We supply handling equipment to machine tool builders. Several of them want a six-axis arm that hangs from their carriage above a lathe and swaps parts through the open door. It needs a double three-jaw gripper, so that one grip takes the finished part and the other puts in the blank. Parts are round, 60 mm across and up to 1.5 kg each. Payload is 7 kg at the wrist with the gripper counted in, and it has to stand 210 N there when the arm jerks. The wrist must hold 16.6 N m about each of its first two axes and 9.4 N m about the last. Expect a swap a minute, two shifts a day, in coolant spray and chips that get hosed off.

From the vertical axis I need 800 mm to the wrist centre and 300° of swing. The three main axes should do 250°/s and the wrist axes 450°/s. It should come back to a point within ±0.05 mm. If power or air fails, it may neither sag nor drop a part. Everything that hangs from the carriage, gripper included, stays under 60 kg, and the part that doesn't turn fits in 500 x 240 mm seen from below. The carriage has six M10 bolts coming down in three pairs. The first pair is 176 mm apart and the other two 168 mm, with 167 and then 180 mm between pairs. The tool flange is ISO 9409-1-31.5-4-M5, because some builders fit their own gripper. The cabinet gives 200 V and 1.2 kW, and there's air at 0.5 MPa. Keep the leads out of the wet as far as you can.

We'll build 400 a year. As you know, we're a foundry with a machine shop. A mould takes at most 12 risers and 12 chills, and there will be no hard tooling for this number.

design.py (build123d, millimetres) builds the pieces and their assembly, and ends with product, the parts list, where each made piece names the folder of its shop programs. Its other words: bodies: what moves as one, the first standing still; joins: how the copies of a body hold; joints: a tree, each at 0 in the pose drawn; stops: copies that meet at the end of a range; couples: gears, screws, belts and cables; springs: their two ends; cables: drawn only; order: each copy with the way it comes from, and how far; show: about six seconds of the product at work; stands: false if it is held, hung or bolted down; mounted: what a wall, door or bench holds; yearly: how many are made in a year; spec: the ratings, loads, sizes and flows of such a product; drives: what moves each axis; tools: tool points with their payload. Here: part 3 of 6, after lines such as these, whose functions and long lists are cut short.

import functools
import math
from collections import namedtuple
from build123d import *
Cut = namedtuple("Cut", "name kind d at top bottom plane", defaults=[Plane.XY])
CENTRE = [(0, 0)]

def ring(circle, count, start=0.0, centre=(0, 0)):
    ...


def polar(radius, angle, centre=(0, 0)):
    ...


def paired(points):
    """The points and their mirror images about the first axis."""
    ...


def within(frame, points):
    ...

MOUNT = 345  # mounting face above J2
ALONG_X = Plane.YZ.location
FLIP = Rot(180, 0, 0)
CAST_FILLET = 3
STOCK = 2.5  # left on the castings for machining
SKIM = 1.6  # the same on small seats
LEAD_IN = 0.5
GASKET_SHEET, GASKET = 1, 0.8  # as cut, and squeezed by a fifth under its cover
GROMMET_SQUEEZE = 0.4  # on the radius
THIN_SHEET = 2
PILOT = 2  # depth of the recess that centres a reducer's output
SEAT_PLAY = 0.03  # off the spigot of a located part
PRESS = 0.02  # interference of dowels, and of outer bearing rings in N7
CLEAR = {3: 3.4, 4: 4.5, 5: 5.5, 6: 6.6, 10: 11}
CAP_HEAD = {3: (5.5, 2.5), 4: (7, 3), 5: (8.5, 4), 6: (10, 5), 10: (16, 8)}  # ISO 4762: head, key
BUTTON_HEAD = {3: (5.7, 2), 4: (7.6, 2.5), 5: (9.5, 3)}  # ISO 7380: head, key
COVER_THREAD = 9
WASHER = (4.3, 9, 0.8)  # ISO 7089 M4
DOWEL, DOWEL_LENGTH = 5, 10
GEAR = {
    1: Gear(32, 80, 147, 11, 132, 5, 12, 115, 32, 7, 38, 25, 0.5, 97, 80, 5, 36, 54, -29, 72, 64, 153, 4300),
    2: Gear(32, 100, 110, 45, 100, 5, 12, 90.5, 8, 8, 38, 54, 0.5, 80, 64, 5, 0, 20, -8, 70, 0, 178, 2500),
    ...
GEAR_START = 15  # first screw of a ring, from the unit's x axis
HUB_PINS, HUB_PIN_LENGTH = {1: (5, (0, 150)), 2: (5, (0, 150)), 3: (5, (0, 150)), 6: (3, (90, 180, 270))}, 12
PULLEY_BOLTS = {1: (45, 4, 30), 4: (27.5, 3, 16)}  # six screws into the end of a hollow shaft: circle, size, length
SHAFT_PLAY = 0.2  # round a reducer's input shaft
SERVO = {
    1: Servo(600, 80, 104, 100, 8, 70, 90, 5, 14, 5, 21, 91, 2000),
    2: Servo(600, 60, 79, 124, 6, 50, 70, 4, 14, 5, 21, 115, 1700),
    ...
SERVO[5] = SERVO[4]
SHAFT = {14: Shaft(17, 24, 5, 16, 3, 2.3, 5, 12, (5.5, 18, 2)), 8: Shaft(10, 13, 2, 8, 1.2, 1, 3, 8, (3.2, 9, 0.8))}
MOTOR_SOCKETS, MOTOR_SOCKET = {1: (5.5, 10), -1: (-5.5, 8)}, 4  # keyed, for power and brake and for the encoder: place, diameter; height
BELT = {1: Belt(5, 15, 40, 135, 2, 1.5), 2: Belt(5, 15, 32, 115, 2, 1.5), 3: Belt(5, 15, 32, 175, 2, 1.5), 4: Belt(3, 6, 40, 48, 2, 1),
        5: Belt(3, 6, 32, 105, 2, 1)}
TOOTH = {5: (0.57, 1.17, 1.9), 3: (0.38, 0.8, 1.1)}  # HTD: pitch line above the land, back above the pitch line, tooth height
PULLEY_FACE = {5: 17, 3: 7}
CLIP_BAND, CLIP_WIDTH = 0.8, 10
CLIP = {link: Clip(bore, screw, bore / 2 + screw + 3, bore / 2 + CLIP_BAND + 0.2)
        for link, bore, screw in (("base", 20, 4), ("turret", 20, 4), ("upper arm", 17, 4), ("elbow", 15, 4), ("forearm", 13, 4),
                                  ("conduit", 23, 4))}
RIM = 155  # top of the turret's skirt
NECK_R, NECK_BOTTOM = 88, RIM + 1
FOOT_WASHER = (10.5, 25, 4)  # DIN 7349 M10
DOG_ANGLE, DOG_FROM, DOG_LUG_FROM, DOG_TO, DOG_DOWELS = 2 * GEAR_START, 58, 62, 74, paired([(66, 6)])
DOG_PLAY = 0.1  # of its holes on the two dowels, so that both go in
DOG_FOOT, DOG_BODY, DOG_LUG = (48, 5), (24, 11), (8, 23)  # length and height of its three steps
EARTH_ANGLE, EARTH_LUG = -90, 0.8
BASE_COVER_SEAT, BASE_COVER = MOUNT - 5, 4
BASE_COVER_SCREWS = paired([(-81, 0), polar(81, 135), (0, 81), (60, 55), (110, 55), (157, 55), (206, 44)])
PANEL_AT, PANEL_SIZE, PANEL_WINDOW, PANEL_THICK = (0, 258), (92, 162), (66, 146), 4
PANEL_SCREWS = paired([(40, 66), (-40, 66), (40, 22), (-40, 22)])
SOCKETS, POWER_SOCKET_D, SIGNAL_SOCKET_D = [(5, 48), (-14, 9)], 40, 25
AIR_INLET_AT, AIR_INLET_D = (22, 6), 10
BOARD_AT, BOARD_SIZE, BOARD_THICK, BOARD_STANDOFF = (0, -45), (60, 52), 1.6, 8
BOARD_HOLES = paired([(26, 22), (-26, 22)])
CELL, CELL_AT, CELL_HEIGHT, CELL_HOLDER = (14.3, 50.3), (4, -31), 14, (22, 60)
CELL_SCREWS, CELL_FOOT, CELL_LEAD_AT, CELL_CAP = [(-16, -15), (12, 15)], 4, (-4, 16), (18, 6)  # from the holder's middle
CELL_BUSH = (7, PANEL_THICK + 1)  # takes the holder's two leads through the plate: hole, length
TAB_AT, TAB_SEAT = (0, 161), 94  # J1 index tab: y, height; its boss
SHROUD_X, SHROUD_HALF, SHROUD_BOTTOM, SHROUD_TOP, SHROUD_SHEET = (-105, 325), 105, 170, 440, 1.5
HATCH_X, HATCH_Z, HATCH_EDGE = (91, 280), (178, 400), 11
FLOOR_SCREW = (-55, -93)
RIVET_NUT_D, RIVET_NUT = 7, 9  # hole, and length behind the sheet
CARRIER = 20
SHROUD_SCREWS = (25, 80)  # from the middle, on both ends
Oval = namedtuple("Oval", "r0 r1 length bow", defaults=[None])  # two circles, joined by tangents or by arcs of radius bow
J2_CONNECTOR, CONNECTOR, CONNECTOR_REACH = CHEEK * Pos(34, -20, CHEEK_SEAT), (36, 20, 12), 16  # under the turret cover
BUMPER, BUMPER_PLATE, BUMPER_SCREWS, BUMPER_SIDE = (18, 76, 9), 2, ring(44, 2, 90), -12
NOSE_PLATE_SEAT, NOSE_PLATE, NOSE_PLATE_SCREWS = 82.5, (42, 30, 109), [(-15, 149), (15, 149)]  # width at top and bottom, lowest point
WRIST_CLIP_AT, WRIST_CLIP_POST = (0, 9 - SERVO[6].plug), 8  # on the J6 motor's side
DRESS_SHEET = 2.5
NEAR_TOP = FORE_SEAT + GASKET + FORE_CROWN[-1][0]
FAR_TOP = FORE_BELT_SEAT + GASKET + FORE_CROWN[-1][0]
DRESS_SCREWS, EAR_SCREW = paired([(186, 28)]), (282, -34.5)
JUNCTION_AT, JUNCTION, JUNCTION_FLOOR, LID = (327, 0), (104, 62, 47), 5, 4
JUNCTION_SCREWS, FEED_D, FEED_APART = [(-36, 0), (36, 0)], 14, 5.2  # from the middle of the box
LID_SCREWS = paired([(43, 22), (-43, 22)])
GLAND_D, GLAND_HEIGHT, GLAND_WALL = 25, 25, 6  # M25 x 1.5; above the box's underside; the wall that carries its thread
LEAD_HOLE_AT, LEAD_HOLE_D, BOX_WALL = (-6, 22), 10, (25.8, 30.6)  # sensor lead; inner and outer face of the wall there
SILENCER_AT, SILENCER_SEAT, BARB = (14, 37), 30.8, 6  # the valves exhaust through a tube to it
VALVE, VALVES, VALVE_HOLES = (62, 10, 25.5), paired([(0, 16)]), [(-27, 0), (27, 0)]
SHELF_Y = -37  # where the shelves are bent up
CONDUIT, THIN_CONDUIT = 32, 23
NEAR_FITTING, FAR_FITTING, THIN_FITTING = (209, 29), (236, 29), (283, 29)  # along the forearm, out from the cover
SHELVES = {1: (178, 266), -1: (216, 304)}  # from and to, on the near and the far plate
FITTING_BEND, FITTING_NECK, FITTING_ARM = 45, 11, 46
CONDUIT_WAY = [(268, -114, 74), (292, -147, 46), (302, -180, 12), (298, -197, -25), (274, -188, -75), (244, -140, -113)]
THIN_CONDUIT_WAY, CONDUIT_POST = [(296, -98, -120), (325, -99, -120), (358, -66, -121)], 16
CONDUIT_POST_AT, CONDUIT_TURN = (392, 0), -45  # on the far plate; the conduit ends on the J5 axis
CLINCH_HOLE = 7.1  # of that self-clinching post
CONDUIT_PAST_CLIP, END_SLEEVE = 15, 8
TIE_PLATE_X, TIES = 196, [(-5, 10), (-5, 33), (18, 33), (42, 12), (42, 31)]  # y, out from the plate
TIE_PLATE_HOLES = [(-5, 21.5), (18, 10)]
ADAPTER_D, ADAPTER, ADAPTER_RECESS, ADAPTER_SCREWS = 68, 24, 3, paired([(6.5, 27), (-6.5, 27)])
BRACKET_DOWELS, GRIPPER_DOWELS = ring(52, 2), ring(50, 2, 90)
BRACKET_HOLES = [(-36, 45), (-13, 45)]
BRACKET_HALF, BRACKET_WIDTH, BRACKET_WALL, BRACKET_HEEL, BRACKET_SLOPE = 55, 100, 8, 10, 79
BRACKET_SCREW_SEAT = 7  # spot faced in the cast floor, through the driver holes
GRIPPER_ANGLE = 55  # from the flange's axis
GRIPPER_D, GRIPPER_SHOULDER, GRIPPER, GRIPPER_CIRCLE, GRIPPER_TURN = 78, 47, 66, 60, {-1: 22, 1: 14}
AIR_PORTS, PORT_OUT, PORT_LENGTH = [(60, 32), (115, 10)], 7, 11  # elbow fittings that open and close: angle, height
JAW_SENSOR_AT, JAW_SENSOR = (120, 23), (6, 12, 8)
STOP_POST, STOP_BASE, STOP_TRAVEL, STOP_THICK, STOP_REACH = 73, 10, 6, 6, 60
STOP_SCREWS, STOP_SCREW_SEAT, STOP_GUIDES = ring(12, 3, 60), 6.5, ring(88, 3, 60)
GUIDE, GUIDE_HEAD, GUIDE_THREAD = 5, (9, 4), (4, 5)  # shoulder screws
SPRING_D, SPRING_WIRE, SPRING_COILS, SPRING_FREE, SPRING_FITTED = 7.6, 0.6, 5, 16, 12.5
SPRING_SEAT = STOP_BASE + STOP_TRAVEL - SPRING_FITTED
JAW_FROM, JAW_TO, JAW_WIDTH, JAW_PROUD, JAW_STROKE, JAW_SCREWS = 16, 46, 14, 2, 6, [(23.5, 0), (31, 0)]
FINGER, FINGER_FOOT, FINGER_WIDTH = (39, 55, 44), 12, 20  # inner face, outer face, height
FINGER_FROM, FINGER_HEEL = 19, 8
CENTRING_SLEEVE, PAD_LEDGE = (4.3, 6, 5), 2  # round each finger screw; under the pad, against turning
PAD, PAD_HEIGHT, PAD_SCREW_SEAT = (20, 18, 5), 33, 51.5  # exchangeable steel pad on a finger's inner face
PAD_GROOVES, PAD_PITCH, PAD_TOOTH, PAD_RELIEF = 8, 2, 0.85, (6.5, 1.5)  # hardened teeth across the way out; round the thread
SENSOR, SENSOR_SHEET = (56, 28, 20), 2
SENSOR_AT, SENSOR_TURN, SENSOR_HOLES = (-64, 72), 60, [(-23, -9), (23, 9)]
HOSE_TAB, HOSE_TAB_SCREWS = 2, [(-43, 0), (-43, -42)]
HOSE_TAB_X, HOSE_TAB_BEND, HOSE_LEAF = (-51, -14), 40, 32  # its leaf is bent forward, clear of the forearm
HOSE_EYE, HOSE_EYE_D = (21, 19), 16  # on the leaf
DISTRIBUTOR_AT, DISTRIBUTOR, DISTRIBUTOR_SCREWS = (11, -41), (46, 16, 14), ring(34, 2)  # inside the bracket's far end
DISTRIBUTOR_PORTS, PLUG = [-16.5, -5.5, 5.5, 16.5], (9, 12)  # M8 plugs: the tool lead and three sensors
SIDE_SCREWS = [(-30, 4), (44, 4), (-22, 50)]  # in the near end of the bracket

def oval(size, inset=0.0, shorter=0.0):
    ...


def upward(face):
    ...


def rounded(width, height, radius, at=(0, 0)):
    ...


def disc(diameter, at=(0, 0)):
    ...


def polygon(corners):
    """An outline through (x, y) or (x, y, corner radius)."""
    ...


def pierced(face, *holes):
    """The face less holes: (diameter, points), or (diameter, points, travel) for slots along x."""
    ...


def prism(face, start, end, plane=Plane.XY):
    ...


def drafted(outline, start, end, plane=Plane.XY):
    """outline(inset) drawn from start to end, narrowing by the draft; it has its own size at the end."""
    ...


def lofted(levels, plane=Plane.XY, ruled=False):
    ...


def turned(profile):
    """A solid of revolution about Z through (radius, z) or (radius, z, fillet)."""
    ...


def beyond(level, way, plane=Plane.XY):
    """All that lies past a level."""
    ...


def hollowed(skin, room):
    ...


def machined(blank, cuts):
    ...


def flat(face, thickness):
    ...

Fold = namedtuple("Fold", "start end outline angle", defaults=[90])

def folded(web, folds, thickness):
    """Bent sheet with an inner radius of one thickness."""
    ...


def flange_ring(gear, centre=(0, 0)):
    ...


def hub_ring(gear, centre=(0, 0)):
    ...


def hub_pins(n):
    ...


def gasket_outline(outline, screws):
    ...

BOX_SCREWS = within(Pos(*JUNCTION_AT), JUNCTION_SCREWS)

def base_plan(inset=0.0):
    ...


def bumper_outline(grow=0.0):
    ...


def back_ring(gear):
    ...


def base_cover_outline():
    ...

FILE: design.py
def make_base_cover():
    return flat(base_cover_outline(), BASE_COVER)


def make_base_gasket():
    return flat(gasket_outline(base_plan, BASE_COVER_SCREWS), GASKET_SHEET)


def panel_outline(inset=0.0):
    return rounded(PANEL_SIZE[0] - 2 * inset, PANEL_SIZE[1] - 2 * inset, 5)


def make_connector_gasket():
    return flat(gasket_outline(panel_outline, PANEL_SCREWS), GASKET_SHEET)


def connector_plate_outline():
    return pierced(panel_outline(), (CLEAR[4], PANEL_SCREWS), (POWER_SOCKET_D + 0.4, SOCKETS[:1]), (SIGNAL_SOCKET_D + 0.4, SOCKETS[1:]),
                   (AIR_INLET_D + 0.4, [AIR_INLET_AT]), (CELL_BUSH[0], within(Pos(*CELL_AT), [CELL_LEAD_AT])))


BOARD_POSTS = within(Pos(*BOARD_AT), BOARD_HOLES)

CONNECTOR_PLATE_CUTS = [Cut("standoff and cell holder threads", "tap", 3, BOARD_POSTS + within(Pos(*CELL_AT), CELL_SCREWS), PANEL_THICK, 0)]


def make_connector_plate():
    return machined(flat(connector_plate_outline(), PANEL_THICK), CONNECTOR_PLATE_CUTS)


def make_encoder_board():
    return flat(pierced(Face.make_rect(*BOARD_SIZE), (3.2, BOARD_HOLES)), BOARD_THICK)


def nose_plate_outline():
    top, bottom, low = NOSE_PLATE
    return pierced(polygon([(top / 2, RIM - 0.5, 2), (-top / 2, RIM - 0.5, 2), (-bottom / 2, low, 16), (bottom / 2, low, 16)]),
                   (CLEAR[3], NOSE_PLATE_SCREWS))


def make_nose_plate():
    return flat(nose_plate_outline(), THIN_SHEET)


SENSOR_PLACE = Pos(*SENSOR_AT) * Rot(0, 0, SENSOR_TURN)


def sensor_plate_outline():
    corners = [(BRACKET_HALF, 0, 3), (BRACKET_HALF, BRACKET_HEEL, 3), (-36, 92, 4), (-62, 106, 4), (-96, 50, 4),
               (-BRACKET_HALF, BRACKET_HEEL + 6, 8), (-BRACKET_HALF, 0, 3)]
    return pierced(polygon(corners), (CLEAR[3], SIDE_SCREWS + within(SENSOR_PLACE, SENSOR_HOLES)))


def make_sensor_plate():
    return flat(sensor_plate_outline(), SENSOR_SHEET)


def work_stop_outline():
    """A star between the fingers, on which the workpiece seats."""
    corners = []
    for angle in (60, 180, 300):
        corners += [(*point, radius) for point, radius in zip(within(Rot(0, 0, angle), [(STOP_REACH, -7), (STOP_REACH, 7), polar(12, 60)]),
                (5, 5, 4))]
    return polygon(corners)


WORK_STOP_CUTS = [Cut("screw ways", "drill", 6, STOP_SCREWS, STOP_THICK, 0), Cut("guide threads", "tap", GUIDE_THREAD[0], STOP_GUIDES, STOP_THICK, 0)]


def make_work_stop():
    return machined(flat(work_stop_outline(), STOP_THICK), WORK_STOP_CUTS)


def stop_base_outline():
    reach = math.hypot(*STOP_GUIDES[0])
    with BuildSketch() as outline:
        with PolarLocations(reach / 2, 3, 60):
            Rectangle(reach, 11)
        with Locations(*STOP_GUIDES):
            Circle(7.5)
        fillet(outline.vertices().filter_by(lambda v: math.hypot(v.X, v.Y) < 10), 8)
    return outline.face()


STOP_BASE_CUTS = [Cut("spring pockets", "spot", SPRING_D + 1, STOP_GUIDES, STOP_BASE, SPRING_SEAT),
                  Cut("guide holes", "drill", GUIDE + 0.2, STOP_GUIDES, SPRING_SEAT, -0.5),
                  Cut("screw holes", "drill", CLEAR[3], STOP_SCREWS, STOP_BASE, -0.5),
                  Cut("screw recesses", "pad", 6.5, STOP_SCREWS, STOP_BASE, STOP_SCREW_SEAT)]


def make_stop_base():
    return machined(flat(stop_base_outline(), STOP_BASE), STOP_BASE_CUTS)


def make_stop_spring():
    return plain_ring(SPRING_D - 2 * SPRING_WIRE, SPRING_D, SPRING_FITTED)


HATCH_SCREWS = [(x, z) for x in (HATCH_X[0] + HATCH_EDGE, HATCH_X[1] - HATCH_EDGE) for z in (HATCH_Z[0] + HATCH_EDGE, HATCH_Z[1] - HATCH_EDGE)]


def hatch_outline(inset=0.0):
    return rounded(HATCH_X[1] - HATCH_X[0] - 2 * inset, HATCH_Z[1] - HATCH_Z[0] - 2 * inset, 4, (sum(HATCH_X) / 2, sum(HATCH_Z) / 2))


def hatch_blank():
    return pierced(hatch_outline(), (CLEAR[5], HATCH_SCREWS))


def make_hatch():
    return flat(hatch_blank(), SHROUD_SHEET)


# ================================================================ bent pieces

def shroud_blank(side):
    """Half the shroud, seen from inside: a wall, half the floor and half of each end. side: -1 front, 1 back."""
    bend, relief = 2 * SHROUD_SHEET, 2
    left, right = sorted((side * (SHROUD_X[0] + bend), side * (SHROUD_X[1] - bend)))
    low, deep = SHROUD_BOTTOM + bend, SHROUD_HALF - bend - 0.2
    high, long = SHROUD_TOP - low - relief, right - left - 2 * relief
    with BuildSketch() as wall:
        add(polygon([(left + relief, low), (right - relief, low), (right - relief, low + relief), (right, low + relief), (right, SHROUD_TOP),
                     (left, SHROUD_TOP), (left, low + relief), (left + relief, low + relief)]))
        if side < 0:
            add(hatch_outline(2 * HATCH_EDGE).mirror(Plane.YZ), mode=Mode.SUBTRACT)
            with Locations(*[(-x, z) for x, z in HATCH_SCREWS]):
                Circle(RIVET_NUT_D / 2, mode=Mode.SUBTRACT)
    with BuildSketch() as floor:
        add(polygon([(0, 0), (long, 0), (long + 3, 3), (long + 3, deep), (-3, deep), (-3, 3)]))
        with Locations((-left - relief, SHROUD_HALF - bend)):
            Circle(NECK_R + 2, mode=Mode.SUBTRACT)
            add(rounded(40, 40, 3, (side * (TAB_SEAT - 15), 0)), mode=Mode.SUBTRACT)
            if side < 0:
                add(disc(RIVET_NUT_D, (-FLOOR_SCREW[0], FLOOR_SCREW[1])), mode=Mode.SUBTRACT)
    screw = MOUNT + CARRIER / 2 - low - relief
    end = pierced(polygon([(0, 0), (high, 0), (high, deep), (-4.5, deep), (-4.5, 5)]),
                  (CLEAR[5], [(screw, SHROUD_HALF - bend - y) for y in SHROUD_SCREWS]))
    return wall.face(), [Fold((left + relief, low), (right - relief, low), floor.face()),
                         Fold((right, low + relief), (right, SHROUD_TOP), end),
                         Fold((left, SHROUD_TOP), (left, low + relief), upward(end.mirror(Plane.YZ.offset(high / 2))))]


def make_shroud_front():
    return folded(*shroud_blank(-1), SHROUD_SHEET)


def make_shroud_back():
    return folded(*shroud_blank(1), SHROUD_SHEET)


def index_tab_blank():
    web = polygon([(-14, -8, 3), (14, -8, 3), (14, 4.5), (-14, 4.5)])
    wing = polygon([(0, 0), (28, 0), (28, 7, 2), (-30, 12, 1), (-26, 2, 1), (-3, 2)])
    return web, [Fold((14, 4.5), (-14, 4.5), pierced(wing, (3, [(-19, 7)], 5)))]


INDEX_TAB_CUTS = [Cut("screw hole", "drill", CLEAR[5], CENTRE, 0, THIN_SHEET)]


def make_index_tab():
    return machined(folded(*index_tab_blank(), THIN_SHEET), INDEX_TAB_CUTS)


def hose_tab_blank():
    (left, right), edge, inner = HOSE_TAB_X, -BRACKET_WIDTH / 2, -ADAPTER_D / 2 - 1
    web = polygon([(left, 8, 4), (left, edge), (right, edge), (right, edge + 8, 2), (inner, edge + 18, 4), (inner, 8, 4)])
    leaf = polygon([(0, 0), (right - left, 0), (right - left, HOSE_LEAF, 8), (0, HOSE_LEAF, 4)])
    return pierced(web, (CLEAR[5], HOSE_TAB_SCREWS)), [Fold((left, edge), (right, edge), pierced(leaf, (HOSE_EYE_D, [HOSE_EYE])), HOSE_TAB_BEND)]


def make_hose_tab():
    return folded(*hose_tab_blank(), HOSE_TAB)


def dress_blank(side, fittings):
    """A plate on a forearm cover, with a shelf for conduit fittings. side: 1 near, -1 far."""
    (start, end), rear, edge = SHELVES[side], SHELVES[1][0], -SHELF_Y
    front = 380 if side > 0 else CONDUIT_POST_AT[0] + 12
    ear = [(EAR_SCREW[0] - 5, -edge - 2.5, 2), (EAR_SCREW[0] + 5, -edge - 2.5, 2), (EAR_SCREW[0] + 8, 5 - edge)] * (side > 0)
    relief = [(start - 8, edge - 3), (rear, edge - 3, 3)] * (side < 0)
    web = polygon([(rear, -edge), (end, -edge), (end + 8, 5 - edge), *ear, (front, 5 - edge, 5), (front, edge - 5, 5), (end + 8, edge - 5),
                   (end, edge), (start, edge), *relief])
    web = pierced(web, (CLEAR[6], DRESS_SCREWS), (CLEAR[4], BOX_SCREWS), (FEED_D, [JUNCTION_AT]),
                  (CLEAR[4], [EAR_SCREW]) if side > 0 else (CLINCH_HOLE, [CONDUIT_POST_AT]))
    long = end - start
    tip = [(long, 14, 4), (48, 46, 14)] if side > 0 else [(long, 46, 14)]
    shelf = pierced(polygon([(0, 0), (long, 0), *tip, (0, 46, 14)]), *[(d - 6.5, [(x - start, out - 2 * DRESS_SHEET)]) for d, (x, out) in fittings])
    if side > 0:
        return web, [Fold((start, -edge), (end, -edge), shelf)]
    return web, [Fold((end, edge), (start, edge), upward(shelf.mirror(Plane.YZ.offset(long / 2))))]


def near_plate_blank():
    return dress_blank(1, [(CONDUIT, NEAR_FITTING)])


def far_plate_blank():
    return dress_blank(-1, [(CONDUIT, FAR_FITTING), (THIN_CONDUIT, THIN_FITTING)])


def make_near_plate():
    return folded(*near_plate_blank(), DRESS_SHEET)


def make_far_plate():
    return folded(*far_plate_blank(), DRESS_SHEET)


def tie_plate_blank():
    low, high = -13, 36
    web = polygon([(179, -34, 3), (TIE_PLATE_X - 3, -34, 3), (TIE_PLATE_X - 3, low), (TIE_PLATE_X, low), (TIE_PLATE_X, high), (179, high, 3)])
    leaf = polygon([(0, 0), (high - low, 0), (high - low, 3), (62, 3, 2), (62, 43, 3), (0, 43, 3)])
    leaf = pierced(leaf, (4, [(y - low, out + way) for y, out in TIES for way in (-4.5, 4.5)]), (5, [(y - low, out) for y, out in TIE_PLATE_HOLES]))
    with BuildSketch() as notched:
        add(leaf)
        with Locations(*[(y - low, out + 4.5) for y, out in TIES if out > 30]):
            Rectangle(3.5, 10, align=(Align.CENTER, Align.MIN), mode=Mode.SUBTRACT)
    return pierced(web, (CLEAR[6], DRESS_SCREWS)), [Fold((TIE_PLATE_X, low), (TIE_PLATE_X, high), notched.face())]


def make_tie_plate():
    return folded(*tie_plate_blank(), THIN_SHEET)


# ================================================================ junction box, gripper pieces and stop dog

def box_outline(inset=0.0):
    return rounded(JUNCTION[0] - 2 * inset, JUNCTION[1] - 2 * inset, 5)


def box_skin():
    return lofted([(-STOCK, box_outline(1.2)), (JUNCTION[2] + STOCK, box_outline())], ruled=True)


def box_room():
    with BuildPart() as room:
        add(lofted([(JUNCTION_FLOOR + SKIM, box_outline(7.5)), (JUNCTION_FLOOR + SKIM + 2, box_outline(5.5)),
                    (JUNCTION[2] + STOCK + 1, box_outline(4))], ruled=True))
        for end in (1, -1):
            add(drafted(lambda inset: rounded(20 - 2 * inset, 44, 2, (end * (GLAND_SEAT + GLAND_WALL - 10.8), 0)), 0, JUNCTION[2] + 9),
                mode=Mode.SUBTRACT)
        for x, y in LID_SCREWS:
            at = (x + math.copysign(4, x), y + math.copysign(4, y))
            add(drafted(lambda inset: rounded(18 - 2 * inset, 18 - 2 * inset, 5 - inset, at), 0, JUNCTION[2] + 9), mode=Mode.SUBTRACT)
    return room.part


VALVE_SCREWS = [point for at in VALVES for point in within(Pos(*at), VALVE_HOLES)]
GLAND_SEAT = 2.6 - JUNCTION[0] / 2
BOX_CUTS = [Cut("lid face", "face", 0, None, JUNCTION[2] + STOCK, JUNCTION[2]),
            Cut("valve seat", "pocket", 0, lambda: rounded(70, 48, 9.5), JUNCTION_FLOOR + 4, JUNCTION_FLOOR),
            Cut("screw seats", "spot", 12, JUNCTION_SCREWS, JUNCTION_FLOOR + 4, JUNCTION_FLOOR),
            Cut("lid threads", "blind", 4, LID_SCREWS, JUNCTION[2], JUNCTION[2] - COVER_THREAD),
            Cut("underside", "face", 0, None, -STOCK, 0),
            Cut("screw holes", "drill", CLEAR[4], JUNCTION_SCREWS, 0, JUNCTION_FLOOR + 1),
            Cut("feed-through", "drill", FEED_D, CENTRE, 0, JUNCTION_FLOOR + 1),
            Cut("valve threads", "tap", 3, VALVE_SCREWS, 0, JUNCTION_FLOOR + 1),
            *[Cut(name, kind, d, [(0, GLAND_HEIGHT)], end * (GLAND_SEAT + top), end * (GLAND_SEAT + bottom), Plane.YZ) for end in (1, -1)
              for name, kind, d, top, bottom in (("gland seat", "spot", 38, -3, 0), ("gland thread", "tap", GLAND_D, 0, GLAND_WALL + 1))]]


BOX_SIDE_HOLES = [Cut("lead hole", "drill", LEAD_HOLE_D, [LEAD_HOLE_AT], -BOX_WALL[1] - 0.5, 0.5 - BOX_WALL[0], Plane.XZ),
                  Cut("silencer thread", "tap", 5, [SILENCER_AT], -BOX_WALL[1] - 0.5, 0.5 - BOX_WALL[0], Plane.XZ)]


def make_junction_box():
    return machined(hollowed(box_skin(), box_room()), BOX_CUTS + BOX_SIDE_HOLES)


def lid_outline():
    return pierced(box_outline(), (CLEAR[4], LID_SCREWS))


def make_box_lid():
    return flat(lid_outline(), LID)


def make_box_gasket():
    return flat(gasket_outline(box_outline, LID_SCREWS), GASKET_SHEET)


def bracket_skin():
    """Drawn from its foot; the draft adds 2 mm there, which brings the heels to their full width."""
    with BuildPart() as skin:
        add(drafted(lambda inset: Face.make_rect(2 * (BRACKET_HALF - 2 - inset), BRACKET_WIDTH + 2 * (STOCK - inset)), -STOCK, BRACKET_TOP))
        add([beyond(STOCK, 1, Plane(gripper_seat(side))) for side in (1, -1)], mode=Mode.SUBTRACT)
    return skin.part


def bracket_room():
    """The core, which runs out at both ends."""
    lean = math.radians(GRIPPER_ANGLE)
    half = [(BRACKET_HALF - (BRACKET_WALL + (z - BRACKET_HEEL) * math.cos(lean)) / math.sin(lean), z, CAST_FILLET)
            for z in (BRACKET_WALL, BRACKET_TOP - BRACKET_WALL)]
    return prism(polygon([*half, *[(-x, z, radius) for x, z, radius in half[::-1]]]), -BRACKET_WIDTH, BRACKET_WIDTH, Plane.XZ)


def gripper_seat(side):
    """side: 1 for the lower gripper, -1 for the upper one."""
    x, z = polar(BRACKET_SLOPE / 2, 180 - GRIPPER_ANGLE, (BRACKET_HALF, BRACKET_HEEL))
    return Pos(side * x, 0, z) * Rot(0, side * GRIPPER_ANGLE, 0) * Rot(0, 0, 90 - side * GRIPPER_TURN[side])


GRIPPER_SCREWS = ring(GRIPPER_CIRCLE, 3, 60)
BRACKET_TOP = BRACKET_HEEL + BRACKET_SLOPE * math.sin(math.radians(GRIPPER_ANGLE))
BRACKET_CUTS = [Cut("adapter face", "face", 0, None, -STOCK, 0),
                *[Cut("gripper face", "face", 0, None, STOCK, 0, Plane(gripper_seat(side))) for side in (1, -1)],
                *[Cut("end face", "face", 0, None, end * (BRACKET_WIDTH / 2 + STOCK), end * BRACKET_WIDTH / 2, Plane.XZ) for end in (1, -1)],
                Cut("adapter screw seats", "pad", 10.5, ADAPTER_SCREWS, BRACKET_WALL + 1, BRACKET_SCREW_SEAT),
                Cut("adapter screw holes", "drill", CLEAR[6], ADAPTER_SCREWS, 0, BRACKET_WALL + 1),
                Cut("dowel holes", "ream", DOWEL, BRACKET_DOWELS, 0, BRACKET_WALL + 1),
                Cut("distributor screw holes", "drill", CLEAR[3], within(Pos(*DISTRIBUTOR_AT), DISTRIBUTOR_SCREWS), 0, BRACKET_WALL + 1),
                Cut("spare holes", "drill", 5, BRACKET_HOLES, 0, BRACKET_WALL + 1),
                Cut("driver holes", "drill", 11, ADAPTER_SCREWS, BRACKET_TOP, BRACKET_TOP - 20),
                Cut("hose tab threads", "blind", 5, HOSE_TAB_SCREWS, 0, 9.5),
                Cut("sensor plate threads", "blind", 3, SIDE_SCREWS, -BRACKET_WIDTH / 2, 8 - BRACKET_WIDTH / 2, Plane.XZ),
                *[Cut(name, kind, d, at, 0, -depth, Plane(gripper_seat(side))) for side in (1, -1)
                  for name, kind, d, at, depth in (("gripper threads", "tap", 5, GRIPPER_SCREWS, BRACKET_WALL + 0.5),
                                                   ("gripper dowels", "ream", DOWEL - PRESS, GRIPPER_DOWELS, DOWEL_LENGTH / 2))]]


def make_gripper_bracket():
    return machined(hollowed(bracket_skin(), bracket_room()), BRACKET_CUTS)


FINGER_BLOCK = [(FINGER_FROM, -FINGER_WIDTH / 2, 0), (FINGER[1], FINGER_WIDTH / 2, FINGER[2] + 1)]
FINGER_CUTS = [Cut("pad screw hole", "drill", CLEAR[3], [(0, PAD_HEIGHT)], FINGER[1], FINGER[0] - 1, Plane.YZ),
               Cut("pad screw recess", "pad", 6.5, [(0, PAD_HEIGHT)], FINGER[1], PAD_SCREW_SEAT, Plane.YZ),
               Cut("tip", "face", 0, None, FINGER[2] + 1, FINGER[2]),
               Cut("pad seat", "pocket", 0, lambda: rounded(40, 50, 9.5, (FINGER[0] - 20, 0)), FINGER[2], PAD_HEIGHT - PAD[1] / 2),
               Cut("foot", "pocket", 0, lambda: rounded(40, 50, 9.5, (FINGER[0] - PAD_LEDGE - 20, 0)), PAD_HEIGHT - PAD[1] / 2, FINGER_FOOT),
               Cut("screw holes", "drill", CLEAR[4], JAW_SCREWS, 0, FINGER_FOOT + 1),
               Cut("sleeve seats", "ream", CENTRING_SLEEVE[1], JAW_SCREWS, 0, CENTRING_SLEEVE[2] / 2 + 0.1),
               Cut("heel", "face", 0, None, FINGER_HEEL, 0, Plane((FINGER[1], 0, FINGER_HEEL), x_dir=(0, 1, 0), z_dir=(1, 0, -1)))]


def make_finger():
    low, high = map(Vector, FINGER_BLOCK)
    return machined(Solid.make_box(*(high - low), Plane(low)), FINGER_CUTS)


def pad_outline():
    return rounded(*PAD[:2], 2)


PAD_CUTS = [Cut("teeth", "vee", PAD[0] + 4, [(0, PAD_PITCH * (k - (PAD_GROOVES - 1) / 2)) for k in range(PAD_GROOVES)], 0, PAD_TOOTH),
            Cut("relief", "spot", PAD_RELIEF[0], CENTRE, 0, PAD_RELIEF[1]),
            Cut("thread", "tap", 3, CENTRE, PAD_RELIEF[1], PAD[2])]


def make_finger_pad():
    return machined(flat(pad_outline(), PAD[2]), PAD_CUTS)


DOG_SCREWS = paired([polar(GEAR[1].circle / 2, GEAR_START)])
DOG_BLOCK = [(DOG_FROM, -DOG_FOOT[0] / 2, -7.5), (DOG_TO, DOG_FOOT[0] / 2, DOG_LUG[1] + 1)]
DOG_CUTS = [Cut("top", "face", 0, None, DOG_LUG[1] + 1, DOG_LUG[1]),
            *[Cut("step", "pocket", 0, functools.partial(rounded, 40, 24, 9.5, ((DOG_FROM + DOG_TO) / 2, side * (above[0] / 2 + 12))), above[1],
                  step[1])
              for above, step in ((DOG_LUG, DOG_BODY), (DOG_BODY, DOG_FOOT)) for side in (1, -1)],
            Cut("back of the lug", "pocket", 0, lambda: rounded(20, 40, 9.5, (DOG_LUG_FROM - 10, 0)), DOG_LUG[1], DOG_BODY[1]),
            *[Cut("corner", "pocket", 0, lambda turn=turn: Rot(0, 0, turn) * rounded(20, 44, 9.5, (DOG_TO + 10, 0)), DOG_BODY[1], -1)
              for turn in (GEAR_START, -GEAR_START)],
            Cut("screw holes", "drill", CLEAR[5], DOG_SCREWS, DOG_FOOT[1], -1),
            Cut("underside", "face", 0, None, DOG_BLOCK[0][2], 0),
            Cut("dowel holes", "ream", DOWEL + DOG_PLAY, DOG_DOWELS, 0, 5.5)]


def make_stop_dog():
    low, high = map(Vector, DOG_BLOCK)
    return machined(Solid.make_box(*(high - low), Plane(low)), DOG_CUTS)


# ================================================================ bought: reducers, motors, belts

def gear_inside(g):
    """Radius of the teeth, their two ends, the output ring's underside, and the middle and half size of the rollers."""
    start, top = g.cover - g.depth, g.out - PILOT - g.land
    under = start + g.cup
    return min(g.size * 1.27, g.body / 2 - 4.5), start, start + 0.35 * g.size, under, (under + top) / 2, g.size / 12


def gear_spline(g):
    """Circular spline, outer ring of the output bearing and end cover."""
    teeth, start, end, under, middle, roller = gear_inside(g)
    r, hub, top = (g.body - SEAT_PLAY) / 2, g.hub / 2 + 0.2, g.out - PILOT - g.land
    eye = SERVO[6].pilot / 2 if g is GEAR[6] else g.shaft / 2 + SHAFT_PLAY
    with BuildPart() as spline:
        add(turned([(eye, -g.depth), (r - 0.5, -g.depth), (r, 0.5 - g.depth), (r, 0), (g.flange / 2, 0), (g.flange / 2, g.thick), (r, g.thick),
                    (r, top), (hub, top),
                    (hub, middle + roller), (hub + roller, middle), (hub, middle - roller), (hub, under - 0.5),
                    (teeth + 0.6, under - 0.5), (teeth + 0.6, end),
                    (teeth + 0.1, end), (teeth + 0.1, start - 1), (eye, start - 1)]))
        with Locations(*flange_ring(g)):
            Hole(CLEAR[g.screw] / 2, g.thick)
        if g.back_circle:
            with Locations(Plane.XY.offset(-g.depth)), Locations(*back_ring(g)):
                Hole(1.5, 5.5)
        if g is GEAR[1]:
            with Locations(Plane.XY.offset(g.thick)), Locations(*within(Rot(0, 0, DOG_ANGLE), DOG_DOWELS)):
                Hole((DOWEL - PRESS) / 2, DOWEL_LENGTH / 2)
    return spline.part


def gear_flexspline(g):
    """The thin cup, on the inner ring of the output bearing."""
    teeth, start, end, under, middle, roller = gear_inside(g)
    eye, hub = g.shaft / 2 + SHAFT_PLAY, (g.hub - SEAT_PLAY) / 2
    with BuildPart() as cup:
        add(turned([(eye, g.out), (hub - 0.5, g.out), (hub, g.out - 0.5), (hub, middle + roller), (hub - roller, middle),
                    (hub, middle - roller), (hub, under),
                    ((eye + teeth) / 2, under), ((eye + teeth) / 2, under - 1), (teeth, under - 1), (teeth, start), (teeth - 0.8, start),
                    (teeth - 0.8, under - 1.8), (eye, under - 1.8)]))
        with Locations(Plane.XY.offset(g.out)), Locations(*hub_ring(g)):
            Hole(g.hub_screw / 2, 2 * g.hub_screw + 0.5)
        for n in HUB_PINS:
            if g is GEAR[n]:
                with Locations(Plane.XY.offset(g.out)), Locations(*hub_pins(n)):
                    Hole(HUB_PINS[n][0] / 2, HUB_PIN_LENGTH / 2)
    return cup.part


def gear_rollers(g):
    middle, roller = gear_inside(g)[4:]
    r = g.hub / 2 + 0.1
    return turned([(r - roller, middle), (r, middle - roller), (r + roller, middle),
                   (r, middle + roller)])  # the row of rollers as one ring


def parallel_key(shaft):
    with BuildPart() as key:
        with BuildSketch():
            SlotOverall(shaft.key_length, shaft.key)
        extrude(amount=shaft.key)
    return key.part


def key_seat(s):
    return Plane((s.shaft / 2 - SHAFT[s.shaft].in_shaft, 0, s.shaft_length / 2), x_dir=(0, 0, 1), z_dir=(1, 0, 0)).location


def shaft_end(s):
    """From its shoulder on z = 0, with the seat for the key and the thread for the end screw."""
    shaft, r, end = SHAFT[s.shaft], s.shaft / 2, s.shaft_length
    with BuildPart() as stub:
        add(turned([(0, 0), (r, 0), (r, end - LEAD_IN), (r - LEAD_IN, end), (0, end)]))
        add([key_seat(s) * parallel_key(shaft), prism(disc(shaft.screw), end - shaft.screw_length, end)], mode=Mode.SUBTRACT)
    return stub.part


def keyed_bore(d):
    with BuildSketch() as bore:
        Circle(d / 2)
        Rectangle(d / 2 + SHAFT[d].in_hub, SHAFT[d].key, align=(Align.MIN, Align.CENTER))
    return bore.face()


def pulley_ring(n):
    return ring(PULLEY_BOLTS[n][0], 6)


def gear_generator(n):
    g = GEAR[n]
    teeth, start, end = gear_inside(g)[:3]
    r, cam, ball = g.shaft / 2, teeth - 0.9, g.size / 10
    with BuildPart() as generator:
        add(turned([(g.bore / 2, g.shaft_from), (r, g.shaft_from), (r, start), (cam, start), (cam, end), (cam - ball / 2, end),
                    (cam - ball / 2, end - ball), (cam - 1.5 * ball, end - ball),
                    (cam - 1.5 * ball, end), (r, end), (r, g.shaft_to - 0.5), (r - 0.5, g.shaft_to), (g.bore / 2, g.shaft_to)]))
        if n in PULLEY_BOLTS:
            with Locations(Plane.XY.offset(g.shaft_to)), Locations(*pulley_ring(n)):
                Hole(PULLEY_BOLTS[n][1] / 2, 3 * PULLEY_BOLTS[n][1])
        elif n in BELT:
            add((Pos(0, 0, g.shaft_to) if g.shaft_to > g.out else Pos(0, 0, g.shaft_from) * FLIP) * shaft_end(SERVO[n]))
        else:
            add(prism(keyed_bore(g.bore), g.shaft_from, g.shaft_to), mode=Mode.SUBTRACT)
    return generator.part


def servo_lengths(s):
    """Where the stator and the brake end, behind the flange."""
    cap = 18 if s.frame > 40 else 14
    return round(0.76 * s.length) - cap, s.length - cap


def servo_section(s, relieved=True):
    with BuildSketch() as section:
        Rectangle(s.frame, s.frame)
        Circle(s.corner / 2, mode=Mode.INTERSECT)
        with PolarLocations(s.circle / 2 + 5 * relieved, 4, 45):
            SlotCenterToCenter(10, CAP_HEAD[s.screw][0] + 1.5, mode=Mode.SUBTRACT) if relieved else Circle(CLEAR[s.screw] / 2, mode=Mode.SUBTRACT)
    return section.face()


def servo_stator(s):
    end = servo_lengths(s)[0]
    with BuildPart() as stator:
        add(prism(servo_section(s, relieved=False), -s.flange, 0))
        add(prism(servo_section(s), -end, -s.flange))
        add(prism(disc(s.pilot), 0, 2.5))
        add(prism(disc(s.frame / 2 + 1), -end, -s.flange - 2), mode=Mode.SUBTRACT)
        Hole(SHAFT[s.shaft].collar / 2 + 0.05)
        if s is SERVO[6]:
            add(prism(disc(3, WRIST_CLIP_AT), s.frame / 2 - 6, s.frame / 2, Plane.YZ), mode=Mode.SUBTRACT)
    return stator.part


def servo_brake(s):
    start, end = servo_lengths(s)
    with BuildPart() as brake:
        add(prism(servo_section(s), -end, -start))
        add(prism(disc(0.7 * s.frame + 1), -start - 7.2, -start - 3.8), mode=Mode.SUBTRACT)
        Hole(s.shaft / 2 + 0.05)
    return brake.part


def socket_face(s):
    """Where a motor's two sockets stand: on the end of a 60 frame, on the side of the others."""
    if s.frame == 60:
        return Pos(0, 0, -s.length) * FLIP
    return Pos(s.frame / 2 if s is SERVO[6] else 0.37 * s.frame + 1, 0, -s.plug) * Rot(0, 90, 0)


def servo_encoder(s):
    start = servo_lengths(s)[1]
    cap = 0.74 * s.frame
    with BuildPart() as encoder:
        add(prism(disc(cap), -s.length, -start))
        if s is SERVO[6]:
            add(prism(rounded(s.frame / 2, 8, 1, (s.frame / 4 + 1, 0)), 1 - s.length, -start))
            add([socket_face(s) * prism(duct, 0, 1) for duct in (rounded(6, 16, 1), rounded(start - s.plug + 4, 8, 1, ((start - s.plug) / 2, -3.5)))])
        elif s.frame != 60:
            add(prism(rounded(cap / 2, 23, 1, (cap / 4 + 1, 0)), 1 - s.length, -start))
        add([socket_face(s) * prism(disc(d, (0, y)), 0, MOTOR_SOCKET) for y, d in MOTOR_SOCKETS.values()])  # with their plugs
        add(prism(disc(cap - 5), 3 - s.length, -start), mode=Mode.SUBTRACT)
    return encoder.part


def servo_rotor(s):
    """Shaft, magnets, brake disc and code disc."""
    stator, brake = servo_lengths(s)
    with BuildPart() as rotor:
        add(prism(disc(s.shaft), -brake - 6, 0))
        add(prism(disc(SHAFT[s.shaft].collar), -s.flange - 4, s.shoulder))
        add(Pos(0, 0, s.shoulder) * shaft_end(s))
        add(prism(disc(s.frame / 2), 2 - stator, -s.flange - 4))
        add(prism(disc(0.7 * s.frame), -stator - 7, -stator - 4))
        add(prism(disc(0.55 * s.frame), -brake - 6, -brake - 5))
    return rotor.part


def pulley_sizes(belt):
    """Radius over the teeth, where they begin, and the pulley's length."""
    return belt.teeth * belt.pitch / (2 * math.pi) - TOOTH[belt.pitch][0], belt.hub + belt.rim, belt.hub + 2 * belt.rim + PULLEY_FACE[belt.pitch]


def pulley_teeth(belt):
    r, deep, p = pulley_sizes(belt)[0], TOOTH[belt.pitch][2] + 0.25, belt.pitch
    groove = [(r, -0.36 * p), (r - deep, -0.2 * p), (r - deep, 0.2 * p), (r, 0.36 * p)]
    return Face(Wire.make_polygon([polar(radius, 90 + 360 * (k + 0.5) / belt.teeth + math.degrees(along / r))
                                   for k in range(belt.teeth) for radius, along in groove]))


def pulley(belt, bore, flanged=True):
    r, start, length = pulley_sizes(belt)
    with BuildPart() as wheel:
        add(prism(disc(SHAFT[bore].hub), 0, start))
        add(prism(pulley_teeth(belt), start, length))
        if flanged:
            add([prism(disc(2 * r + 4.5), z - belt.rim, z) for z in (start, length)])
        add(prism(keyed_bore(bore), 0, length), mode=Mode.SUBTRACT)
    return wheel.part


def bolted_pulley(n):
    """Centred on the end of a hollow shaft."""
    r, start, length = pulley_sizes(BELT[n])
    with BuildPart() as wheel:
        add(prism(disc(2 * r + 4.5), 0, start))
        add(prism(pulley_teeth(BELT[n]), start, length))
        Hole(GEAR[n].shaft / 2, PILOT)
        Hole(GEAR[n].bore / 2)
        with Locations(*pulley_ring(n)):
            Hole(CLEAR[PULLEY_BOLTS[n][1]] / 2)
    return wheel.part


def timing_belt(belt, driver):
    land, back, tooth = TOOTH[belt.pitch]
    p = belt.pitch
    large, small = (wheel.teeth * p / (2 * math.pi) for wheel in (belt, driver))

    def half(start, end):
        """The teeth along one run and round the pulley at its end."""
        def point(along, out):
            if along < belt.span:
                return along, start + (end - start) * along / belt.span + out
            return polar(end + out, 90 - math.degrees((along - belt.span) / end), (belt.span, 0))

        form = [(-0.33 * p, -land), (-0.15 * p, -land - tooth), (0.15 * p, -land - tooth), (0.33 * p, -land)]
        return [point((k + 0.5) * p + along, out) for k in range(round((belt.span + math.pi * end) / p)) for along, out in form]

    inside = half(large, small) + [(belt.span - x, -y) for x, y in half(small, large)]
    with BuildPart() as loop:
        extrude(oval(Oval(large + back, small + back, belt.span)), amount=belt.width / 2, both=True)
        add(prism(Face(Wire.make_polygon(inside)), -belt.width, belt.width), mode=Mode.SUBTRACT)
    return loop.part


# ================================================================ bought: bearings, seals, fasteners, fittings

def bearing_ring(size, outer):
    # two rings without seals; the row of balls is a ridge on the inner one
    bore, outside, width = size
    middle = (bore + outside) / 4
    seat, track, bevel = (outside / 2, middle + 0.05, -0.3) if outer else (bore / 2, middle - 0.05, 0.3)
    return turned([(seat + bevel, 0), (seat, 0.3), (seat, width - 0.3), (seat + bevel, width), (track, width), (track, width / 2 + 1),
                   (track + 1, width / 2), (track, width / 2 - 1), (track, 0)])


def lip_seal(size):
    # as fitted: the oversize of its rim and the preload of its lip are left out
    r, rim, width = size[0] / 2, size[1] / 2, size[2]
    wall = (rim - r) / 4
    return turned([(r + wall, 0), (rim, 0), (rim, width), (rim - wall, width), (rim - wall, wall), (r + 2 * wall, wall),
                   (r + wall, 0.9 * width), (r, 0.7 * width)])


def hexagon(across_flats, start, end):
    return prism(Face(Wire.make_polygon(ring(across_flats / math.cos(math.pi / 6), 6))), start, end)


@functools.cache
def socket_screw(standard, size, length):
    head, key = (CAP_HEAD if standard == "ISO4762" else BUTTON_HEAD)[size]
    r, tip = size / 2, 0.12 * size
    high = size if standard == "ISO4762" else 0.55 * size
    crown = [(head / 2, 0.9 * high), (0.45 * head, high)] if standard == "ISO4762" else [(head / 2, 0.15 * high), (0.45 * head, 0.4 * high),
            (0.22 * head, high)]
    with BuildPart() as screw:
        add(turned([(0, -length), (r - tip, -length), (r, tip - length), (r, 0), (head / 2, 0), *crown, (0, high)]))
        add(hexagon(key, 0.45 * high, high), mode=Mode.SUBTRACT)
    return screw.part


def nut(size, across_flats, height):
    with BuildPart() as piece:
        add(hexagon(across_flats, 0, height))
        Hole(size / 2)
    return piece.part


def plain_ring(bore, outside, height):
    return flat(pierced(disc(outside), (bore, CENTRE)), height)


def standoff(size, length, stud):
    with BuildPart() as post:
        add(hexagon(CAP_HEAD[size][0], 0, length))
        add(prism(disc(size), -stud, 0))
        add(prism(disc(size), length - 2 * size, length), mode=Mode.SUBTRACT)
    return post.part


def dowel_pin(d, length):
    r, tip = d / 2, d / 10
    return turned([(0, 0), (r - tip, 0), (r, tip), (r, length - tip), (r - tip, length), (0, length)])


def spring_pin(d):
    r, wall, end = d / 2, d / 5, HUB_PIN_LENGTH / 2
    with BuildPart() as pin:
        add(turned([(r - wall, -end), (r - wall / 2, -end), (r, wall - end), (r, end - wall), (r - wall / 2, end), (r - wall, end)]))
        Box(0.12 * d, d, HUB_PIN_LENGTH, align=(Align.CENTER, Align.MAX, Align.CENTER), mode=Mode.SUBTRACT)
    return pin.part


def make_output_pin():
    return spring_pin(HUB_PINS[1][0])


def make_flange_pin():
    return spring_pin(HUB_PINS[6][0])


def make_foot_washer():
    return plain_ring(*FOOT_WASHER)


def make_bumper_plate():
    return flat(pierced(bumper_outline(), (CLEAR[4], BUMPER_SCREWS)), BUMPER_PLATE)


def make_bumper():
    with BuildPart() as block:
        extrude(bumper_outline(), amount=BUMPER[2] - BUMPER_PLATE)
        fillet(block.edges().group_by(Axis.Z)[-1], 1.5)
        with Locations(*BUMPER_SCREWS):
            Hole(BUTTON_HEAD[4][0] / 2 + 0.7)
    return block.part


CELL_MOUTH = Pos(-CELL_HOLDER[1] / 2, 0, CELL_HEIGHT) * ALONG_X  # z runs into the holder

def make_cell_holder():
    with BuildPart() as holder:
        add(prism(pierced(rounded(CELL_HOLDER[1] - 12, 44, 4), (CLEAR[3], CELL_SCREWS)), 0, CELL_FOOT))
        add(CELL_MOUTH * prism(disc(CELL_HOLDER[0]), 0, CELL_HOLDER[1]))
        add(prism(disc(CELL_BUSH[0] - 0.4, CELL_LEAD_AT), -CELL_BUSH[1], 0))
        add([CELL_MOUTH * prism(disc(d), 0, depth) for d, depth in (CELL_CAP, (CELL[0] + 0.5, CELL_CAP[1] + CELL[1]))], mode=Mode.SUBTRACT)
    return holder.part


def make_cell_cap():
    # with its contact spring as pressed by the cell
    with BuildPart() as cap:
        add(prism(disc(CELL_CAP[0]), 0, CELL_CAP[1] - 1))
        add(prism(disc(8), 0, CELL_CAP[1]))
        add(prism(disc(CELL_HOLDER[0]), -8, 0))
        add([prism(disc(3, at), -8, 0) for at in ring(CELL_HOLDER[0] + 1, 12)], mode=Mode.SUBTRACT)
    return cap.part


def make_backup_cell():
    r, shoulder = CELL[0] / 2, CELL[1] - 1.2
    return turned([(0, 0), (r, 0), (r, shoulder), (2.55, shoulder), (2.55, CELL[1]), (0, CELL[1])])


def make_hatch_nut():
    # a rivet nut as set; its sunk head is left out
    r = RIVET_NUT_D / 2
    return turned([(2.7, -SHROUD_SHEET), (r, -SHROUD_SHEET), (r, 0), (r + 1, 0), (r + 1, 1.5), (r, 1.5), (r, RIVET_NUT), (2.5, RIVET_NUT),
                   (2.5, 3), (2.7, 3)])


def make_earth_lug():
    with BuildPart() as lug:
        add(prism(oval(Oval(4, 2, 12)), 0, EARTH_LUG))
        add(prism(disc(4.4, (0, 2.4)), 8, 16, Plane.YZ))
        Hole(WASHER[0] / 2)
    return lug.part


def make_silencer():
    with BuildPart() as silencer:
        add(hexagon(8, 0, 3.5))
        add(prism(disc(5), BOX_WALL[0] - BOX_WALL[1], 0))
        add(prism(disc(3.6), BOX_WALL[0] - BOX_WALL[1] - BARB, 0))
        Hole(1.3)
    return silencer.part


def panel_socket(d):
    r = d / 2
    with BuildPart() as socket:
        add(turned([(0, -10), (r, -10), (r, 0), (r + 3, 0), (r + 3, 3), (r + 1.5, 3), (r + 1.5, 18), (r - 1, 18), (r - 1, 6), (0, 6)]))
        with Locations((r - 1, 0, 11)):
            Box(2, 2, 12)  # key
    return socket.part


def make_air_inlet():
    r = AIR_INLET_D / 2
    return turned([(2, -9), (r, -9), (r, 0), (r + 2, 0), (r + 2, 4), (r, 4), (r, 14), (2, 14)])


def make_gland():
    with BuildPart() as gland:
        add(turned([(0, -6), (GLAND_D / 2, -6), (GLAND_D / 2, 0), (18, 0), (18, 4), (14, 4), (14, 22), (10, 26), (0, 26)]))
        add([hexagon(31, 4, 8), hexagon(30, 11, 21)])
        Hole(6)  # one bore for the four of its rubber insert
    return gland.part


def make_spare_gland():
    with BuildPart() as gland:
        add(make_gland())
        add(prism(disc(12), 12, 28))  # sealing plug
    return gland.part


def make_valve_block():
    """Two valves, joined by two low blocks."""
    with BuildPart() as block:
        add([prism(rounded(*VALVE[:2], 1, at), 0, VALVE[2]) for at in VALVES])
        add([prism(rounded(14, 2 * VALVES[0][1], 1, (x, 0)), 0, 12) for x in (-20, 20)])
        with Locations(*VALVE_SCREWS):
            Hole(CLEAR[3] / 2)
    return block.part


def grommet(hole, wall, bore):
    r, lip, eye = hole / 2 + GROMMET_SQUEEZE, 0.61 * hole, bore / 2
    inside = [(eye, wall + 1.5), (eye, wall), (r - 2, wall), (r - 2, -1.5)]
    return turned([(r, -1.5), (lip, 0), (r, 0), (r, wall), (lip, wall), (r, wall + 1.5), *inside])


def p_clip(size):
    """Its screw is on the origin, and the harness runs along x."""
    half, middle = CLIP_WIDTH / 2, (size.reach, size.height)
    with BuildPart() as clip:
        add(prism(disc(size.bore + 2 * CLIP_BAND, middle), -half, half, Plane.YZ))
        add(prism(polygon([(half, size.reach), (-half, size.reach), (-half, -5, 4), (half, -5, 4)]), 0, 2 * CLIP_BAND))
        add(prism(disc(size.bore, middle), -CLIP_WIDTH, CLIP_WIDTH, Plane.YZ), mode=Mode.SUBTRACT)
        Hole(CLEAR[size.screw] / 2)
    return clip.part


def make_harness_clip():
    return p_clip(CLIP["base"])


def make_arm_clip():
    return p_clip(CLIP["upper arm"])


def make_elbow_clip():
    return p_clip(CLIP["elbow"])


def make_forearm_clip():
    return p_clip(CLIP["forearm"])


def make_conduit_clip():
    return p_clip(CLIP["conduit"])


def make_j2_connector():
    # plug and socket as mated
    length, width, height = CONNECTOR
    with BuildPart() as connector:
        add(prism(rounded(10, CONNECTOR_REACH, 4, (0, CONNECTOR_REACH / 2 - 5)), 0, 2 * CLIP_BAND))
        add(prism(rounded(width, height, 1, (CONNECTOR_REACH, height / 2)), -length / 2, length / 2, Plane.YZ))
        add(prism(rounded(14, 6, 1, (0, CONNECTOR_REACH)), height, height + 2))  # latch
        Hole(CLEAR[4] / 2)
    return connector.part


def make_sensor_distributor():
    # with its four plugs
    length, width, height = DISTRIBUTOR
    with BuildPart() as distributor:
        add(prism(rounded(length, width, 2), 0, height))
        add([prism(disc(PLUG[0], (x, height / 2)), 0, width / 2 + PLUG[1], Plane.XZ) for x in DISTRIBUTOR_PORTS])
        add([prism(disc(3, at), 0, 6) for at in DISTRIBUTOR_SCREWS], mode=Mode.SUBTRACT)
    return distributor.part


def make_guide_screw():
    (head, high), (size, length), shoulder = GUIDE_HEAD, GUIDE_THREAD, STOP_BASE + STOP_TRAVEL
    with BuildPart() as screw:
        add([prism(disc(head), -high, 0), prism(disc(GUIDE), 0, shoulder), prism(disc(size), shoulder, shoulder + length)])
        add(hexagon(3, -high, -high / 2), mode=Mode.SUBTRACT)
    return screw.part


def make_centring_sleeve():
    return plain_ring(*CENTRING_SLEEVE)


def make_end_sleeve():
    r = THIN_CONDUIT / 2
    return turned([(r, -END_SLEEVE), (r + 2, -END_SLEEVE), (r + 2, 4, 1.5), (r - 4, 4, 1.5), (r - 4, 0), (r, 0)])


def make_cable_tie():
    with BuildPart() as tie:
        with BuildSketch():
            add(rounded(10.2, 7.2, 1.2, (0, 2.5)))
            add(rounded(7.8, 5, 0.3, (0, 2.5)), mode=Mode.SUBTRACT)
            add(rounded(5, 3.5, 0.5, (2.5, -2.5)))
        extrude(amount=1.4, both=True)
    return tie.part


def fitting_mouth(bend):
    """Where a conduit leaves its fitting."""
    return Pos(0, 0, FITTING_NECK) * Rot(0, bend, 0) * Pos(0, 0, FITTING_ARM if bend else 16)


def conduit_fitting(d, bend=0):
    r, mouth = d / 2, fitting_mouth(bend)
    with BuildPart() as fitting:
        add(turned([(0, -9), (r - 3.5, -9), (r - 3.5, 0), (r + 5, 0), (r + 5, 5), (r - 0.5, 5), (r - 0.5, FITTING_NECK), (0, FITTING_NECK)]))
        if bend:
            add(Pos(0, 0, FITTING_NECK) * Solid.make_sphere(r, angle1=-30))
            add(mouth * prism(disc(d - 1), -FITTING_ARM, -14))
            add(Rot(0, 0, 262) * prism(rounded(12, 14, 1, (12, 0)), FITTING_NECK, FITTING_NECK + 15))  # latch
        add(mouth * prism(Face(Wire.make_polygon([polar(r + 5.5 + (k % 4 < 2), k * 7.5) for k in range(48)])), -17, 0))
        add([prism(disc(d - 12), -9, FITTING_NECK + 3), mouth * prism(disc(d - 11), -FITTING_ARM - 2 if bend else -14, 0)], mode=Mode.SUBTRACT)
    return fitting.part


def fitting_seat(at, side):
    top = NEAR_TOP if side > 0 else FAR_TOP
    return Pos(at[0], SHELF_Y - 2 * DRESS_SHEET, side * (top + at[1])) * Rot(90, 0, 0)


FITTING_SEATS = [fitting_seat(NEAR_FITTING, 1), fitting_seat(FAR_FITTING, -1), fitting_seat(THIN_FITTING, -1)]
MOUTHS = [Plane(seat * fitting_mouth(bend)) for seat, bend in zip(FITTING_SEATS, (FITTING_BEND, 0, 0))]
CONDUIT_LINE = Edge.make_spline([MOUTHS[0].origin, *map(Vector, CONDUIT_WAY), MOUTHS[1].origin], [MOUTHS[0].z_dir, -MOUTHS[1].z_dir], scale=False)
CONDUIT_SEAT = FLIP * Pos(*CONDUIT_POST_AT, FAR_TOP + CONDUIT_POST) * Rot(0, 0, CONDUIT_TURN)
THIN_CONDUIT_END = Edge.make_line(*[(CONDUIT_SEAT * Pos(x, CLIP["conduit"].reach, CLIP["conduit"].height)).position
                                    for x in (-CLIP_WIDTH, CONDUIT_PAST_CLIP)])
THIN_CONDUIT_LINE = Wire([Edge.make_spline([MOUTHS[2].origin, *map(Vector, THIN_CONDUIT_WAY), THIN_CONDUIT_END @ 0],
                                           [MOUTHS[2].z_dir, THIN_CONDUIT_END % 0], scale=False), THIN_CONDUIT_END])


def conduit(line, d, pitch):
    """Corrugated tube along a line."""
    count = 2 * round(line.length / pitch)
    frames = [Plane(line @ (k / count), z_dir=line % (k / count)) for k in range(count + 1)]
    for k in range(1, count + 1):
        frames[k] = Plane(frames[k].origin, x_dir=frames[k - 1].y_dir.cross(frames[k].z_dir), z_dir=frames[k].z_dir)
    outside = [Wire.make_circle(d / 2 - 1.6 * (k % 2), frame) for k, frame in enumerate(frames)]
    inside = [Wire.make_circle(d / 2 - 1 - 1.6 * (k % 2), frame) for k, frame in enumerate(frames[::-1])]
    hoops = [*outside, *inside, outside[0]]
    return Solid(Shell([Face.make_surface_from_curves(a.edge(), b.edge()) for a, b in zip(hoops, hoops[1:])]))


def jaw_section(play=0.0):
    half, low = JAW_WIDTH / 2 + play, GRIPPER - 13 - play
    return Face(Wire.make_polygon([(-half - 3, low), (half + 3, low), (half + 3, low + 5 + 2 * play), (half, low + 5 + 2 * play),
                                   (half, GRIPPER + JAW_PROUD),
                                   (-half, GRIPPER + JAW_PROUD), (-half, low + 5 + 2 * play), (-half - 3, low + 5 + 2 * play)]))


def make_gripper_body():
    r = GRIPPER_D / 2
    with BuildPart() as body:
        add(turned([(0, 0), (r, 0), (r, GRIPPER_SHOULDER - 2), (r - 2, GRIPPER_SHOULDER), (22, GRIPPER_SHOULDER), (22, GRIPPER - 1),
                    (9.5, GRIPPER - 1), (9.5, STOP_POST), (0, STOP_POST)]))
        for turn in (0, 120, 240):
            add(Rot(0, 0, turn) * prism(rounded(32, 28, 2, (r - 13, 0)), GRIPPER_SHOULDER - 8, GRIPPER))
            add(Rot(0, 0, turn) * prism(jaw_section(0.05), JAW_FROM - JAW_STROKE, r + 5, Plane.YZ), mode=Mode.SUBTRACT)
            add(Rot(0, 0, turn) * prism(Pos(22 - JAW_STROKE / 2, 0) * Face.make_rect(6 + JAW_STROKE, 8.2), GRIPPER - 18, GRIPPER - 12),
                mode=Mode.SUBTRACT)
        for angle, height in AIR_PORTS:
            port = Rot(0, 0, angle) * Pos(r, 0, height)
            add([port * ALONG_X * hexagon(9, -2, 2.5), port * prism(disc(8.5), 0, PORT_OUT + 5, Plane.YZ),
                 port * prism(disc(7.5, (PORT_OUT, 0)), 0, -PORT_LENGTH, Plane.XZ)])
        with Locations(Rot(0, 0, JAW_SENSOR_AT[0]) * Pos(r + 2, 0, JAW_SENSOR_AT[1])):
            Box(*JAW_SENSOR)
        add([prism(disc(DOWEL, at), 0, 6) for at in GRIPPER_DOWELS], mode=Mode.SUBTRACT)
        with Locations(*GRIPPER_SCREWS):
            Hole(CLEAR[5] / 2)
        with Locations(Plane.XY.offset(STOP_POST)), Locations(*STOP_SCREWS):
            Hole(1.5, 10)
    return body.part


def make_gripper_jaw():
    with BuildPart() as jaw:
        add(prism(jaw_section(), JAW_FROM, JAW_TO, Plane.YZ))
        add(prism(Pos(22, 0) * Face.make_rect(6, 8), GRIPPER - 17, GRIPPER - 12))  # hook for the piston's wedge
        with Locations(Plane.XY.offset(GRIPPER + JAW_PROUD)), Locations(*JAW_SCREWS):
            CounterBoreHole(2, CENTRING_SLEEVE[1] / 2, CENTRING_SLEEVE[2] / 2, 10)
    return jaw.part


def make_laser_sensor():
    with BuildPart() as sensor:
        add(prism(rounded(*SENSOR[:2], 3), -SENSOR[2], 0))
        add(prism(rounded(34, 18, 1), -SENSOR[2], 0.4 - SENSOR[2]), mode=Mode.SUBTRACT)
        add(prism(rounded(10, 12, 1, (5, -SENSOR[2] / 2)), -SENSOR[0] / 2, 0.5 - SENSOR[0] / 2, Plane.YZ), mode=Mode.SUBTRACT)  # display
        add([prism(rounded(6, 5, 1, (x, -SENSOR[2] / 2)), 0, SENSOR[1] / 2 + 0.6, Plane.XZ) for x in (-13, 0, 13)])  # keys
        with Locations(*SENSOR_HOLES):
            Hole(CLEAR[3] / 2)
    return sensor.part


def make_j1_circular_spline():
    return gear_spline(GEAR[1])


def make_j1_crossed_rollers():
    return gear_rollers(GEAR[1])


def make_j1_flexspline():
    return gear_flexspline(GEAR[1])


def make_j1_wave_generator():
    return gear_generator(1)


def make_j2_circular_spline():
    return gear_spline(GEAR[2])


def make_j2_crossed_rollers():
    return gear_rollers(GEAR[2])


def make_j2_flexspline():
    return gear_flexspline(GEAR[2])


def make_j2_wave_generator():
    return gear_generator(2)


def make_j3_circular_spline():
    return gear_spline(GEAR[3])


def make_j3_crossed_rollers():
    return gear_rollers(GEAR[3])


def make_j3_flexspline():
    return gear_flexspline(GEAR[3])


def make_j3_wave_generator():
    return gear_generator(3)


def make_j4_circular_spline():
    return gear_spline(GEAR[4])


def make_j4_crossed_rollers():
    return gear_rollers(GEAR[4])


def make_j4_flexspline():
    return gear_flexspline(GEAR[4])


def make_j4_wave_generator():
    return gear_generator(4)


def make_j5_circular_spline():
    return gear_spline(GEAR[5])


def make_j5_crossed_rollers():
    return gear_rollers(GEAR[5])


def make_j5_flexspline():
    return gear_flexspline(GEAR[5])


def make_j5_wave_generator():
    return gear_generator(5)


def make_j6_circular_spline():
    return gear_spline(GEAR[6])


def make_j6_crossed_rollers():
    return gear_rollers(GEAR[6])


def make_j6_flexspline():
    return gear_flexspline(GEAR[6])


def make_j6_wave_generator():
    return gear_generator(6)


def make_j1_motor_stator():
    return servo_stator(SERVO[1])


def make_j1_motor_brake():
    return servo_brake(SERVO[1])


def make_j1_motor_encoder():
    return servo_encoder(SERVO[1])


def make_j1_motor_rotor():
    return servo_rotor(SERVO[1])


def make_j2_motor_stator():
    return servo_stator(SERVO[2])


def make_j2_motor_brake():
    return servo_brake(SERVO[2])


def make_j2_motor_encoder():
    return servo_encoder(SERVO[2])


def make_j2_motor_rotor():
    return servo_rotor(SERVO[2])


def make_j3_motor_stator():
    return servo_stator(SERVO[3])


def make_j3_motor_brake():
    return servo_brake(SERVO[3])


def make_j3_motor_encoder():
    return servo_encoder(SERVO[3])


def make_j3_motor_rotor():
    return servo_rotor(SERVO[3])


def make_wrist_motor_stator():
    return servo_stator(SERVO[4])


def make_wrist_motor_brake():
    return servo_brake(SERVO[4])
